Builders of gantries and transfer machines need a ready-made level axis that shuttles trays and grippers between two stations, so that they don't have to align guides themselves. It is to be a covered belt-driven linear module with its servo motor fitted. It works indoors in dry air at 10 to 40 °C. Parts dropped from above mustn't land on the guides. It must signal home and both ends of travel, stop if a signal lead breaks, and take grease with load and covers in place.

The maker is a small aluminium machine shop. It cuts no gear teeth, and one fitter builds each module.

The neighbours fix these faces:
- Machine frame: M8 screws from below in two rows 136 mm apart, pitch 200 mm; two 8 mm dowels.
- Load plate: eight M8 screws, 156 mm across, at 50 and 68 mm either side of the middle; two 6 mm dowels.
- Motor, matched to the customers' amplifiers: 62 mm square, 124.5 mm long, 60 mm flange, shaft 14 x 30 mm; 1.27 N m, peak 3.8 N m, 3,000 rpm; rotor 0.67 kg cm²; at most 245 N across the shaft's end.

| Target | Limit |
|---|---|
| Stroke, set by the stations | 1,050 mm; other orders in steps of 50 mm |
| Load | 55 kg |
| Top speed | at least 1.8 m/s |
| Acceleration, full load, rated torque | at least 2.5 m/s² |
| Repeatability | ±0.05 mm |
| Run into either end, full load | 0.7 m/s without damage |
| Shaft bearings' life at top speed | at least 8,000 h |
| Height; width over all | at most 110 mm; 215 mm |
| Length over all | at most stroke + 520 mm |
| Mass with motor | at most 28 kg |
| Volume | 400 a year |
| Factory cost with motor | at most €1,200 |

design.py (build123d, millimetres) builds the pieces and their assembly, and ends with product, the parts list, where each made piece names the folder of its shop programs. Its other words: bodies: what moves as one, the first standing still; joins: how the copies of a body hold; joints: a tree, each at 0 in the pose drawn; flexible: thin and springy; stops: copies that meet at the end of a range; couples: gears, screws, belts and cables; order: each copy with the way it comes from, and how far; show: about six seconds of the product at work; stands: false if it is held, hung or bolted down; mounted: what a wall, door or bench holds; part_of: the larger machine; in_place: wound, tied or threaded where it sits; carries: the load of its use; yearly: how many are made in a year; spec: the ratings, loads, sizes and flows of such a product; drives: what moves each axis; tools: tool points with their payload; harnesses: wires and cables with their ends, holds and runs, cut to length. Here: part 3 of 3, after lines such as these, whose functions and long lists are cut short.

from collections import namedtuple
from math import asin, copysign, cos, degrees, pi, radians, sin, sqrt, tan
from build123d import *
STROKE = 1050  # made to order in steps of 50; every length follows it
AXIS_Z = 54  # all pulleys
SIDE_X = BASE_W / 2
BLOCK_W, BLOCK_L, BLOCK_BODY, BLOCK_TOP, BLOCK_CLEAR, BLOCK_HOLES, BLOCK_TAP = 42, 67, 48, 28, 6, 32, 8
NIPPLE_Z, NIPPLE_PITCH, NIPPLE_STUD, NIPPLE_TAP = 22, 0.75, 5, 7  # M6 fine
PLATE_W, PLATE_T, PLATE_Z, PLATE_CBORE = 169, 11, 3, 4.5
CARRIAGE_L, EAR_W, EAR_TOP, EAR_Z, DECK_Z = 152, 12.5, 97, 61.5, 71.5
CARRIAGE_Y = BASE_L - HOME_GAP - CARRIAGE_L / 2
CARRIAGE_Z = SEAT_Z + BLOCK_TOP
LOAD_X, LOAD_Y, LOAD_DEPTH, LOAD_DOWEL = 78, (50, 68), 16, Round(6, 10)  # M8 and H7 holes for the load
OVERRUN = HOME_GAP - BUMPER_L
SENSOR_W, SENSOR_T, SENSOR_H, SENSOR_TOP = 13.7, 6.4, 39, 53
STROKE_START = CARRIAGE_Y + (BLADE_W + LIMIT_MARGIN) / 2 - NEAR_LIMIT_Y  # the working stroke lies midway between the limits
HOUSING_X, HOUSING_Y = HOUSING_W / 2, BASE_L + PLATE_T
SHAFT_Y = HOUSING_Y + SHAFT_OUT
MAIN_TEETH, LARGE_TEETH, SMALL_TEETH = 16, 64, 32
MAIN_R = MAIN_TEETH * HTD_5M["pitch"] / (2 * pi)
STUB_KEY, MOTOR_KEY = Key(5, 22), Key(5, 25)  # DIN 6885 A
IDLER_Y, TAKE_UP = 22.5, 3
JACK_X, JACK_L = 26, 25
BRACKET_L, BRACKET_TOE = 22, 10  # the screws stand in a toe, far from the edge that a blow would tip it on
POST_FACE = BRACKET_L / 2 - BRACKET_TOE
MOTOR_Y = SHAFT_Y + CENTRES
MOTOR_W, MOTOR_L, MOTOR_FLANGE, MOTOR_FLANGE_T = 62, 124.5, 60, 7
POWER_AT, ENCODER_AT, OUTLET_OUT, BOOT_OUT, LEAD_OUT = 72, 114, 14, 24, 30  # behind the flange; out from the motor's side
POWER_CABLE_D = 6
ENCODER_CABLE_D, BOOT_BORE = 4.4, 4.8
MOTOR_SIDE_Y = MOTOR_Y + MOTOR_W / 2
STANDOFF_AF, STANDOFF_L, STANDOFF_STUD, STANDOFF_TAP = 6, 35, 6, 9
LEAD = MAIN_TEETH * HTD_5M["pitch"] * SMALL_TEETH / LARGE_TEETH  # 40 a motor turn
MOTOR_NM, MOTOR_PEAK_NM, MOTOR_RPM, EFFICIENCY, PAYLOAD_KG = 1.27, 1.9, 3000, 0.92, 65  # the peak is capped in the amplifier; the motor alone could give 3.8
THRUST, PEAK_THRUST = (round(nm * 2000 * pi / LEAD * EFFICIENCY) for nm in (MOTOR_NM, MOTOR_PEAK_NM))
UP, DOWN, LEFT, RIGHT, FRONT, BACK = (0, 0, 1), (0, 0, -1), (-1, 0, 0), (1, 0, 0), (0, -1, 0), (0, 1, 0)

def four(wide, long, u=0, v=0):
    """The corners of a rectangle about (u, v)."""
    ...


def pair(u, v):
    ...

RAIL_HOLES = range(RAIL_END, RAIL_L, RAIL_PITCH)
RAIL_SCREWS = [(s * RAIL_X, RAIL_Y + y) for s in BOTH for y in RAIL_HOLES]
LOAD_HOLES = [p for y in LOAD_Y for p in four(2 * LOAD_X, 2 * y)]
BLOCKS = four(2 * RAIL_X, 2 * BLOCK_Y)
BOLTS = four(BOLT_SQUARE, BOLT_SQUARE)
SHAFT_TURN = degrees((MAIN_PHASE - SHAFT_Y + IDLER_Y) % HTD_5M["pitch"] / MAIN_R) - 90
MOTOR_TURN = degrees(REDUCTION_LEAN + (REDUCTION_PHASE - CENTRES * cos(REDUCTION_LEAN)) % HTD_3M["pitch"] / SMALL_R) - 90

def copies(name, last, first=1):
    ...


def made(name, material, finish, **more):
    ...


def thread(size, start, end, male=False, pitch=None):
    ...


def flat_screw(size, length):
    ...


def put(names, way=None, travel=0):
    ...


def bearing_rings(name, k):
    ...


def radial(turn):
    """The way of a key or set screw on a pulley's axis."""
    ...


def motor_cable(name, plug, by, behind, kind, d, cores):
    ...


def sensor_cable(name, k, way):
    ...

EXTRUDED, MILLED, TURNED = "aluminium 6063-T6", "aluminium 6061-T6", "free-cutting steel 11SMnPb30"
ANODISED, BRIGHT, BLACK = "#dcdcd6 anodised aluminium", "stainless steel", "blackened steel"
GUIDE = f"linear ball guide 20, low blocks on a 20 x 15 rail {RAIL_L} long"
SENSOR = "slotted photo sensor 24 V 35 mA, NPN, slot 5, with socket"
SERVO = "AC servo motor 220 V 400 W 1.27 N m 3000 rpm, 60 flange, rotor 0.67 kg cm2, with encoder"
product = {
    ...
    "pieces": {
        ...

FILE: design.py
        **made("Carriage", EXTRUDED, ANODISED, threads=[thread(8, (x, y, EAR_TOP), (x, y, EAR_TOP - LOAD_DEPTH)) for x, y in LOAD_HOLES]),
        **made("Belt clamp", MILLED, ANODISED),
        **made("Flag", "steel DC01", "zinc steel"),
        **made("Tensioner yoke", MILLED, ANODISED),
        **made("Stop bracket", MILLED, ANODISED, threads=[thread(5, (x, POST_FACE, z), (x, -BRACKET_L / 2, z)) for x, z in pair(JACK_X, AXIS_Z)]),
        **made("Idler pulley", "steel C45", BLACK, set=True),
        **made("Pulley flange", MILLED, ANODISED),
        **made("Drive housing", MILLED, ANODISED),
        **made("Housing lid", "aluminium 5052-H32", ANODISED),
        **made("Bearing cap", MILLED, ANODISED),
        **made("Drive shaft", "steel C45", BLACK, set=True),
        **made("Shaft spacer", TURNED, BLACK),
        **made("Large pulley", MILLED, ANODISED),
        **made("End washer", TURNED, BLACK),
        **made("Motor plate", MILLED, ANODISED),
        **made("Jack block", MILLED, ANODISED),
        **made("Bearing bridge", MILLED, ANODISED),
        **made("Motor pulley", "steel C45", BLACK, set=True),
        **made("Motor pulley flange", MILLED, ANODISED),
        **made("Guard", "ABS", "#dcdcd6 plastic"),
        "Rail": {"bought": GUIDE, "material": "bearing steel 100Cr6", "finish": "steel"},
        "Guide block": {"bought": GUIDE, "material": "bearing steel 100Cr6", "finish": "steel", "grams": 260,
                        "threads": [thread(5, (x, y, BLOCK_TOP), (x, y, BLOCK_TOP - BLOCK_TAP)) for x, y in four(BLOCK_HOLES, BLOCK_HOLES)]
                        + [thread(6, (0, BLOCK_L / 2, NIPPLE_Z), (0, BLOCK_L / 2 - NIPPLE_TAP, NIPPLE_Z), pitch=NIPPLE_PITCH)]},
        "Rail cap": {"bought": "hole cap for a size 20 guide rail, M5", "material": "acetal (POM)", "finish": "light grey plastic"},
        "Grease nipple": {"bought": "grease nipple DIN 71412 C M6x0.75, 90 degrees", "material": TURNED, "finish": "zinc steel",
                          "threads": [thread(6, (0, 0, 0), (0, 0, -NIPPLE_STUD), male=True, pitch=NIPPLE_PITCH)]},
        "Servo motor": {"bought": SERVO, "material": "aluminium A380", "finish": "black paint", "grams": 1400},
        "Motor shaft": {"bought": SERVO, "material": "steel C45", "finish": "steel", "grams": 100},
        "Main belt": {"bought": "timing belt HTD 5M, 35 wide, polyurethane with steel cords", "material": "rubber PU", "finish": "white plastic", "grams": 390},
        "Reduction belt": {"bought": "timing belt HTD 291-3M, 20 wide, high-power grade with glass cords", "material": "rubber CR", "finish": "black rubber", "grams": 15},
        "Sensor": {"bought": SENSOR, "material": "PBT-GF30", "finish": "#62625a plastic", "grams": 5},
        "Sensor plug": {"bought": "plug for a slotted sensor, 3 pins at 2.54, cable grip to either side", "material": "PA6", "finish": "#62625a plastic"},

        "Power plug": {"bought": "moulded plug of a servo power cable, Mini-Fit 1x4, 600 V 9 A", "material": "PA6", "finish": "black plastic"},
        "Encoder plug": {"bought": "moulded plug of an encoder cable, Micro-Fit 1x5", "material": "PA6", "finish": "black plastic"},
        "Shaft bearing inner": {"bought": "BEARING 6202"},  # sealed and greased for life; balls, cage and seals are left out
        "Shaft bearing outer": {"bought": "BEARING 6202"},
        "Idler bearing inner": {"bought": "BEARING 6201"},  # likewise
        "Idler bearing outer": {"bought": "BEARING 6201"},
        "Counter bearing inner": {"bought": "BEARING 6805"},  # likewise, with C3 clearance
        "Counter bearing outer": {"bought": "BEARING 6805"},
        "Retaining ring": {"bought": "circlip DIN 471 15x1", "material": "spring steel", "finish": BLACK, "flexible": True},
        "Idler retaining ring": {"bought": "circlip DIN 472 32x1.2", "material": "spring steel", "finish": BLACK, "flexible": True},
        **{name: {"bought": f"parallel key DIN 6885 A {w}x{w}x{long}", "material": "steel C45", "finish": "steel"}
           for name, (w, long) in (("Large pulley key", STUB_KEY), ("Motor key", MOTOR_KEY))},
        "Standoff": {"bought": "hexagon spacer M4 x 35, male and female", "material": TURNED, "finish": "zinc steel",
                     "threads": [thread(4, (0, 0, 0), (0, 0, -STANDOFF_STUD), male=True), thread(4, (0, 0, STANDOFF_L), (0, 0, STANDOFF_L - STANDOFF_TAP))]},
        "Flat end screw": flat_screw(6, 25),
        "Lid screw": flat_screw(3, 8),
        "Sensor screw": {"bought": "ISO7380 M3x8", "finish": BLACK},
        "End screw": {"bought": "ISO4762 M4x16", "finish": BRIGHT},
        "Flag screw": {"bought": "ISO4762 M5x8", "finish": BRIGHT},
        "Cap screw": {"bought": "ISO4762 M6x16", "finish": BRIGHT},
        "Cover screw": {"bought": "ISO7380 M4x8", "finish": BRIGHT},
        "Guard screw": {"bought": "ISO7380 M4x12", "finish": BRIGHT},
        "Rail screw": {"bought": "ISO4762 M5x16"},
        "Bumper screw": {"bought": "ISO4762 M4x10"},
        "Block screw": {"bought": "ISO4762 M5x12"},
        "Clamp screw": {"bought": "ISO4762 M4x16"},
        "Slot nut": {"bought": "ISO4032 M3"},
        "Yoke washer": {"bought": "ISO7089 M5"},
        "Yoke screw": {"bought": "ISO4762 M5x20"},
        "Bracket screw": {"bought": "ISO4762 M5x20"},
        "Bracket dowel": {"bought": "ISO2338 5x16"},
        "Jack screw": {"bought": "ISO4026 M5x25"},
        "Jack nut": {"bought": "ISO4032 M5"},
        "Housing screw": {"bought": "ISO4762 M5x20"},
        "Housing dowel": {"bought": "ISO2338 4x12"},
        "Shaft screw": {"bought": "ISO4017 M6x16"},
        "Motor plate washer": {"bought": "ISO7089 M5"},
        "Motor plate screw": {"bought": "ISO7380 M5x16"},
        "Jack pin": {"bought": "ISO2338 6x20"},
        "Jack block screw": {"bought": "ISO4762 M4x12"},
        "Bridge screw": {"bought": "ISO4762 M4x40"},
        "Motor jack screw": {"bought": "ISO4017 M3x16"},
        "Motor screw": {"bought": "ISO4762 M5x14", "finish": BLACK},
        "Hub set screw": {"bought": "ISO4026 M4x5"},
    },
    "bodies": {
        "frame": ["Base-1"],
        "carriage": ["Carriage-1", "Flag-1", *copies("Guide block", 4), *copies("Grease nipple", 4), *copies("Block screw", 16), *copies("Belt clamp", 2),
                     *copies("Clamp screw", 8), *copies("Flag screw", 2)],
        "drive shaft": ["Drive shaft-1", "Shaft spacer-1", "Large pulley-1", "Large pulley key-1", "End washer-1",
                        "Shaft screw-1", *copies("Pulley flange", 4, 3), *copies("Shaft bearing inner", 2), "Retaining ring-1"],
        "idler": ["Idler pulley-1", *copies("Pulley flange", 2), *copies("Idler bearing inner", 2)],
        "rotor": ["Motor shaft-1", "Motor key-1", "Motor pulley-1", *copies("Motor pulley flange", 2), *copies("Hub set screw", 2), "Counter bearing inner-1"],
    },
    "joins": [
        *[[name, "Idler pulley-1", "stake"] for name in copies("Pulley flange", 2)],
        *[[name, "Drive shaft-1", "stake"] for name in copies("Pulley flange", 4, 3)],
        *[[name, "Motor pulley-1", "stake"] for name in copies("Motor pulley flange", 2)],
        *[[name, "Idler pulley-1", "press"] for name in copies("Idler bearing inner", 2)],
        *[[name, "Drive shaft-1", "press"] for name in copies("Shaft bearing inner", 2)],
        ["Counter bearing inner-1", "Motor pulley-1", "press"],
        *[[name, "Drive housing-1", "press"] for name in (*copies("Housing dowel", 2), "Jack pin-1")],
        *[[name, "Stop bracket-1", "press"] for name in copies("Bracket dowel", 2)],
        *[[name, f"Rail-{1 + k // len(RAIL_HOLES)}", "press"] for k, name in enumerate(copies("Rail cap", len(RAIL_SCREWS)))],
        *[[plug, sensor, "snap"] for plug, sensor in zip(copies("Sensor plug", 3), copies("Sensor", 3))],
        *[[name, "Servo motor-1", "snap"] for name in ("Power plug-1", "Encoder plug-1")],
    ],
    # The yoke (TAKE_UP), the motor plate (PLATE_SLIDE) and the sensors also slide; they are set with a key and drawn locked
    "joints": [
        {"name": "travel", "type": "slide", "on": "frame", "moves": "carriage", "at": [0, CARRIAGE_Y, CARRIAGE_Z], "axis": FRONT, "range": [-OVERRUN, STROKE + OVERRUN]},
        {"name": "drive shaft", "type": "hinge", "on": "frame", "moves": "drive shaft", "at": [0, SHAFT_Y, AXIS_Z], "axis": RIGHT},
        {"name": "idler", "type": "hinge", "on": "frame", "moves": "idler", "at": [0, IDLER_Y, AXIS_Z], "axis": RIGHT},
        {"name": "motor", "type": "hinge", "on": "frame", "moves": "rotor", "at": [-HOUSING_X, MOTOR_Y, AXIS_Z], "axis": RIGHT},
    ],
    "stops": [
        {"joint": "travel", "at": -OVERRUN, "between": ["Carriage-1", "Bumper-3"]},
        {"joint": "travel", "at": STROKE + OVERRUN, "between": ["Carriage-1", "Bumper-1"]},
    ],
    # The couples and the drive are reckoned from the travel; the power runs the other way, from the motor to the carriage
    "couples": [
        {"follows": "drive shaft", "drive": "travel", "ratio": degrees(1 / MAIN_R), "between": ["Drive shaft-1", "Belt clamp-1"], "belt": "Main belt-1"},
        {"follows": "idler", "drive": "drive shaft", "ratio": 1, "between": ["Idler pulley-1", "Drive shaft-1"], "belt": "Main belt-1"},
        {"follows": "motor", "drive": "drive shaft", "ratio": LARGE_TEETH / SMALL_TEETH, "between": ["Motor pulley-1", "Large pulley-1"], "belt": "Reduction belt-1"},
    ],
    # For level use: with no brake, the carriage can be pushed along while the amplifier is off.
    "drives": [{"joint": "travel", "by": ["Servo motor-1", "Motor shaft-1"], "rated": THRUST, "peak": PEAK_THRUST, "speed": LEAD * MOTOR_RPM / 60, "brake": False}],
    "tools": [{"on": "Carriage-1", "at": [0, CARRIAGE_Y, EAR_TOP], "payload_kg": PAYLOAD_KG}],
    "carries": [{"on": ["Carriage-1"], "newtons": round(PAYLOAD_KG * 9.81)}],
    # All five are the host's cables, and are cut off at the module's outline; they really run on to its cabinet
    "harnesses": [
        motor_cable("Motor power", "Power plug-1", "Mini-Fit 1x4", POWER_AT, "4x0.5 cable 600 V", POWER_CABLE_D,
                    [("U", "red", 2.8), ("V", "white", 2.8), ("W", "black", 2.8), ("PE", "green-yellow", 0)]),
        motor_cable("Encoder", "Encoder plug-1", "Micro-Fit 1x5", ENCODER_AT, "2x2x0.14 screened twisted-pair cable", ENCODER_CABLE_D,
                    [("+5V", "red", 0.2), ("GND", "black", 0.2), ("DATA+", "blue", 0.02), ("DATA-", "violet", 0.02), ("SCREEN", "grey", 0)]),  # SCREEN is the braid
        sensor_cable("Near limit", 1, BACK),
        sensor_cable("Home", 2, FRONT),
        sensor_cable("Far limit", 3, BACK),
    ],
    "order": [
        put("Base-1"),
        put(copies("Rail", 2), UP, 40),
        put(copies("Rail screw", len(RAIL_SCREWS)), UP, 50),
        put(copies("Rail cap", len(RAIL_SCREWS)), UP, 30),
        # Each nipple's taper thread is turned on until its head points outward, before the block goes onto the rail.
        *[{"group": f"block {k}", "steps": [put(f"Guide block-{k}"), put(f"Grease nipple-{k}", BACK if y > 0 else FRONT, 15)]} for k, (x, y) in enumerate(BLOCKS, 1)],
        *[put(f"@block {k}", BACK, 210) for k in (1, 3, 2, 4)],
        put(copies("Slot nut", 4), BACK, 150),
        put(copies("Slot nut", 6, 5), FRONT, 190),

        {"group": "idler wheel", "steps": [
            put("Idler pulley-1"),
            put("Pulley flange-1", LEFT, 20),
            put("Pulley flange-2", RIGHT, 20),
            put(bearing_rings("Idler", 1), LEFT, 15),
            put(bearing_rings("Idler", 2), RIGHT, 15)]},
        {"group": "idler", "steps": [
            put("Tensioner yoke-1"),
            put("@idler wheel", RIGHT, 100),
            put("Idler retaining ring-1", RIGHT, 35)]},
        put("@idler", UP, 50),
        put(copies("Yoke washer", 4), UP, 40),
        put(copies("Yoke screw", 4), UP, 60),
        {"group": "stop", "steps": [
            put("Stop bracket-1"),
            put(copies("Bracket dowel", 2), DOWN, 20),
            put(copies("Jack screw", 2), BACK, 40),
            put(copies("Jack nut", 2), BACK, 15)]},
        put("@stop", UP, 60),
        put(copies("Bracket screw", 4), UP, 70),
        {"put": copies("Bumper", 2), "path": [[0, 5, 0], [0, 0, 30]]},
        {"put": copies("Bumper screw", 2), "path": [[0, 30, 0], [0, 0, 30]]},

        {"group": "shaft", "steps": [
            put("Drive shaft-1"),
            put("Pulley flange-3", LEFT, 50),
            put("Pulley flange-4", RIGHT, 25),
            put(bearing_rings("Shaft", 2), RIGHT, 20),
            put("Retaining ring-1", RIGHT, 10)]},
        {"group": "drive", "steps": [
            put("Drive housing-1"),
            put("Jack pin-1", LEFT, 15),
            put("@shaft", RIGHT, 110),
            put(bearing_rings("Shaft", 1), LEFT, 50),
            put("Bearing cap-1", RIGHT, 15),
            put(copies("Cap screw", 4), RIGHT, 25),
            put("Motor plate-1", LEFT, 40),
            put(copies("Motor plate washer", 4), LEFT, 40),
            put(copies("Motor plate screw", 4), LEFT, 50),
            put("Jack block-1", LEFT, 40),
            put(copies("Jack block screw", 2), LEFT, 40),
            {"put": ["Motor jack screw-1"], "path": [[0, 20, 0], [-35, 0, 0]]},
            put(copies("Housing dowel", 2), FRONT, 15),
            put("Drive end plate-1", FRONT, 20),
            put(copies("Housing screw", 4), FRONT, 45),
            put(copies("Bumper", 4, 3), FRONT, 15),
            put(copies("Bumper screw", 4, 3), FRONT, 30)]},
        put("@drive", BACK, 40),
        put(copies("Flat end screw", 4, 3), BACK, 35),
        put(copies("End screw", 8, 5), BACK, 30),

        {"group": "carriage", "steps": [
            put("Carriage-1"),
            put(copies("Belt clamp", 2), DOWN, 20),
            put(copies("Clamp screw", 8), UP, 40)]},
        put("@carriage", UP, 50),
        put(copies("Block screw", 16), UP, 50),
        # The clamps hang 3 open on their screws. Each end of the belt is pushed in over its clamp until both meet under the sight hole.
        # The clamps are drawn up, the jack screws tension the belt, and only then are the yoke's screws and the jack nuts tightened
        {"put": ["Main belt-1"], "in_place": "threaded"},
        put("Idler end plate-1", FRONT, 30),
        put(copies("Flat end screw", 2), FRONT, 35),
        put(copies("End screw", 4), FRONT, 30),

        put("Shaft spacer-1", LEFT, 40),
        put("Large pulley key-1", radial(SHAFT_TURN), 50),
        {"group": "pinion", "steps": [
            put("Motor pulley-1"),
            put("Motor pulley flange-1", LEFT, 15),
            put("Motor pulley flange-2", RIGHT, 15),
            put(bearing_rings("Counter", 1), LEFT, 15)]},
        {"group": "motor", "steps": [
            put(["Servo motor-1", "Motor shaft-1"]),
            put("Motor key-1", radial(MOTOR_TURN), 40),
            put("@pinion", LEFT, 35),
            put("Hub set screw-1", radial(MOTOR_TURN), 40),
            put("Hub set screw-2", radial(MOTOR_TURN + 90), 60)]},
        {"put": ["@motor"], "path": [[50, 0, 0], [0, 90, 0]]},
        *[{"put": [f"Motor screw-{k}"], "path": [[20, 0, 0], [0, 0, 2 * z]]} for k, (y, z) in enumerate(BOLTS, 1)],
        # With the motor plate slid in, the endless belt is hung on the motor pulley, and the large pulley goes onto its shaft through the loop.
        {"put": ["Reduction belt-1"], "in_place": "wound"},
        put("Large pulley-1", LEFT, 40),
        put("End washer-1", LEFT, 15),
        put("Shaft screw-1", LEFT, 20),
        # The jack screw is run up until the belt lies straight but doesn't pull. The bridge then finds its place on the bearing, within its holes' play,
        # and a thumb presses it away from the drive shaft as its screws are tightened. Only then is the belt tensioned and the plate locked
        put("Bearing bridge-1", LEFT, 45),
        put(copies("Bridge screw", 4), LEFT, 50),
        put(copies("Standoff", 2), LEFT, 45),
        put("Guard-1", LEFT, 60),
        put(copies("Guard screw", 2), LEFT, 20),
        put("Housing lid-1", UP, 15),
        put(copies("Lid screw", 4), UP, 15),
        put("Housing lid-2", DOWN, 20),
        put(copies("Lid screw", 8, 5), DOWN, 25),

        put(["Power plug-1", "Encoder plug-1"], BACK, 20),
        put("Sensor-1", LEFT, 15),
        put(copies("Sensor", 3, 2), LEFT, 20),
        put(copies("Sensor screw", 6), LEFT, 25),
        put(copies("Sensor plug", 3), DOWN, 10),
        put("Flag-1", UP, 60),
        put(copies("Flag screw", 2), LEFT, 25),
        put("Cover-1", UP, 30),
        put(copies("Cover screw", 4), UP, 25),
    ],
    "show": [
        {"move": {"travel": STROKE_START + STROKE}, "seconds": 2},
        {"move": {"travel": STROKE / 3}, "seconds": 1.5},
        {"move": {"travel": 2 * STROKE / 3}, "seconds": 1},
        {"move": {"travel": 0}, "seconds": 1.5},
    ],
    "spec": {
        "size": [round(SENSOR_W + SIDE_X + MOTOR_L - HOUSING_X), round(PLATE_T + MOTOR_SIDE_Y + LEAD_OUT), EAR_TOP],
        "grams": 24500,
        "volts": 220,
        "watts": 400,
        "work": [{"drive": "travel", "by": "motor", "out": "travel", "travel": STROKE, "newtons": 180, "rated": THRUST}],
        "loads": [{"on": "Carriage-1", "newtons": round(PAYLOAD_KG * 9.81), "way": DOWN}, {"joint": "travel", "newtons": PEAK_THRUST}],
        "mates": [["Motor plate-1", "servo 60 input", [-HOUSING_X, MOTOR_Y, AXIS_Z], RIGHT],
                  ["Base-1", "rail bed 20"], ["Carriage-1", "M8"], ["Base-1", "M8"],
                  ["Large pulley-1", "keyed hub 15"], ["Motor pulley-1", "keyed hub 14"], ["Drive shaft-1", "keyed shaft 15"],
                  ["Drive housing-1", "housing seat 6202"], ["Drive shaft-1", "shaft seat 6202"],
                  ["Tensioner yoke-1", "housing seat 6201"], ["Idler pulley-1", "shaft seat 6201"],
                  ["Bearing bridge-1", "housing seat 6805"], ["Motor pulley-1", "shaft seat 6805"]],
    },
}
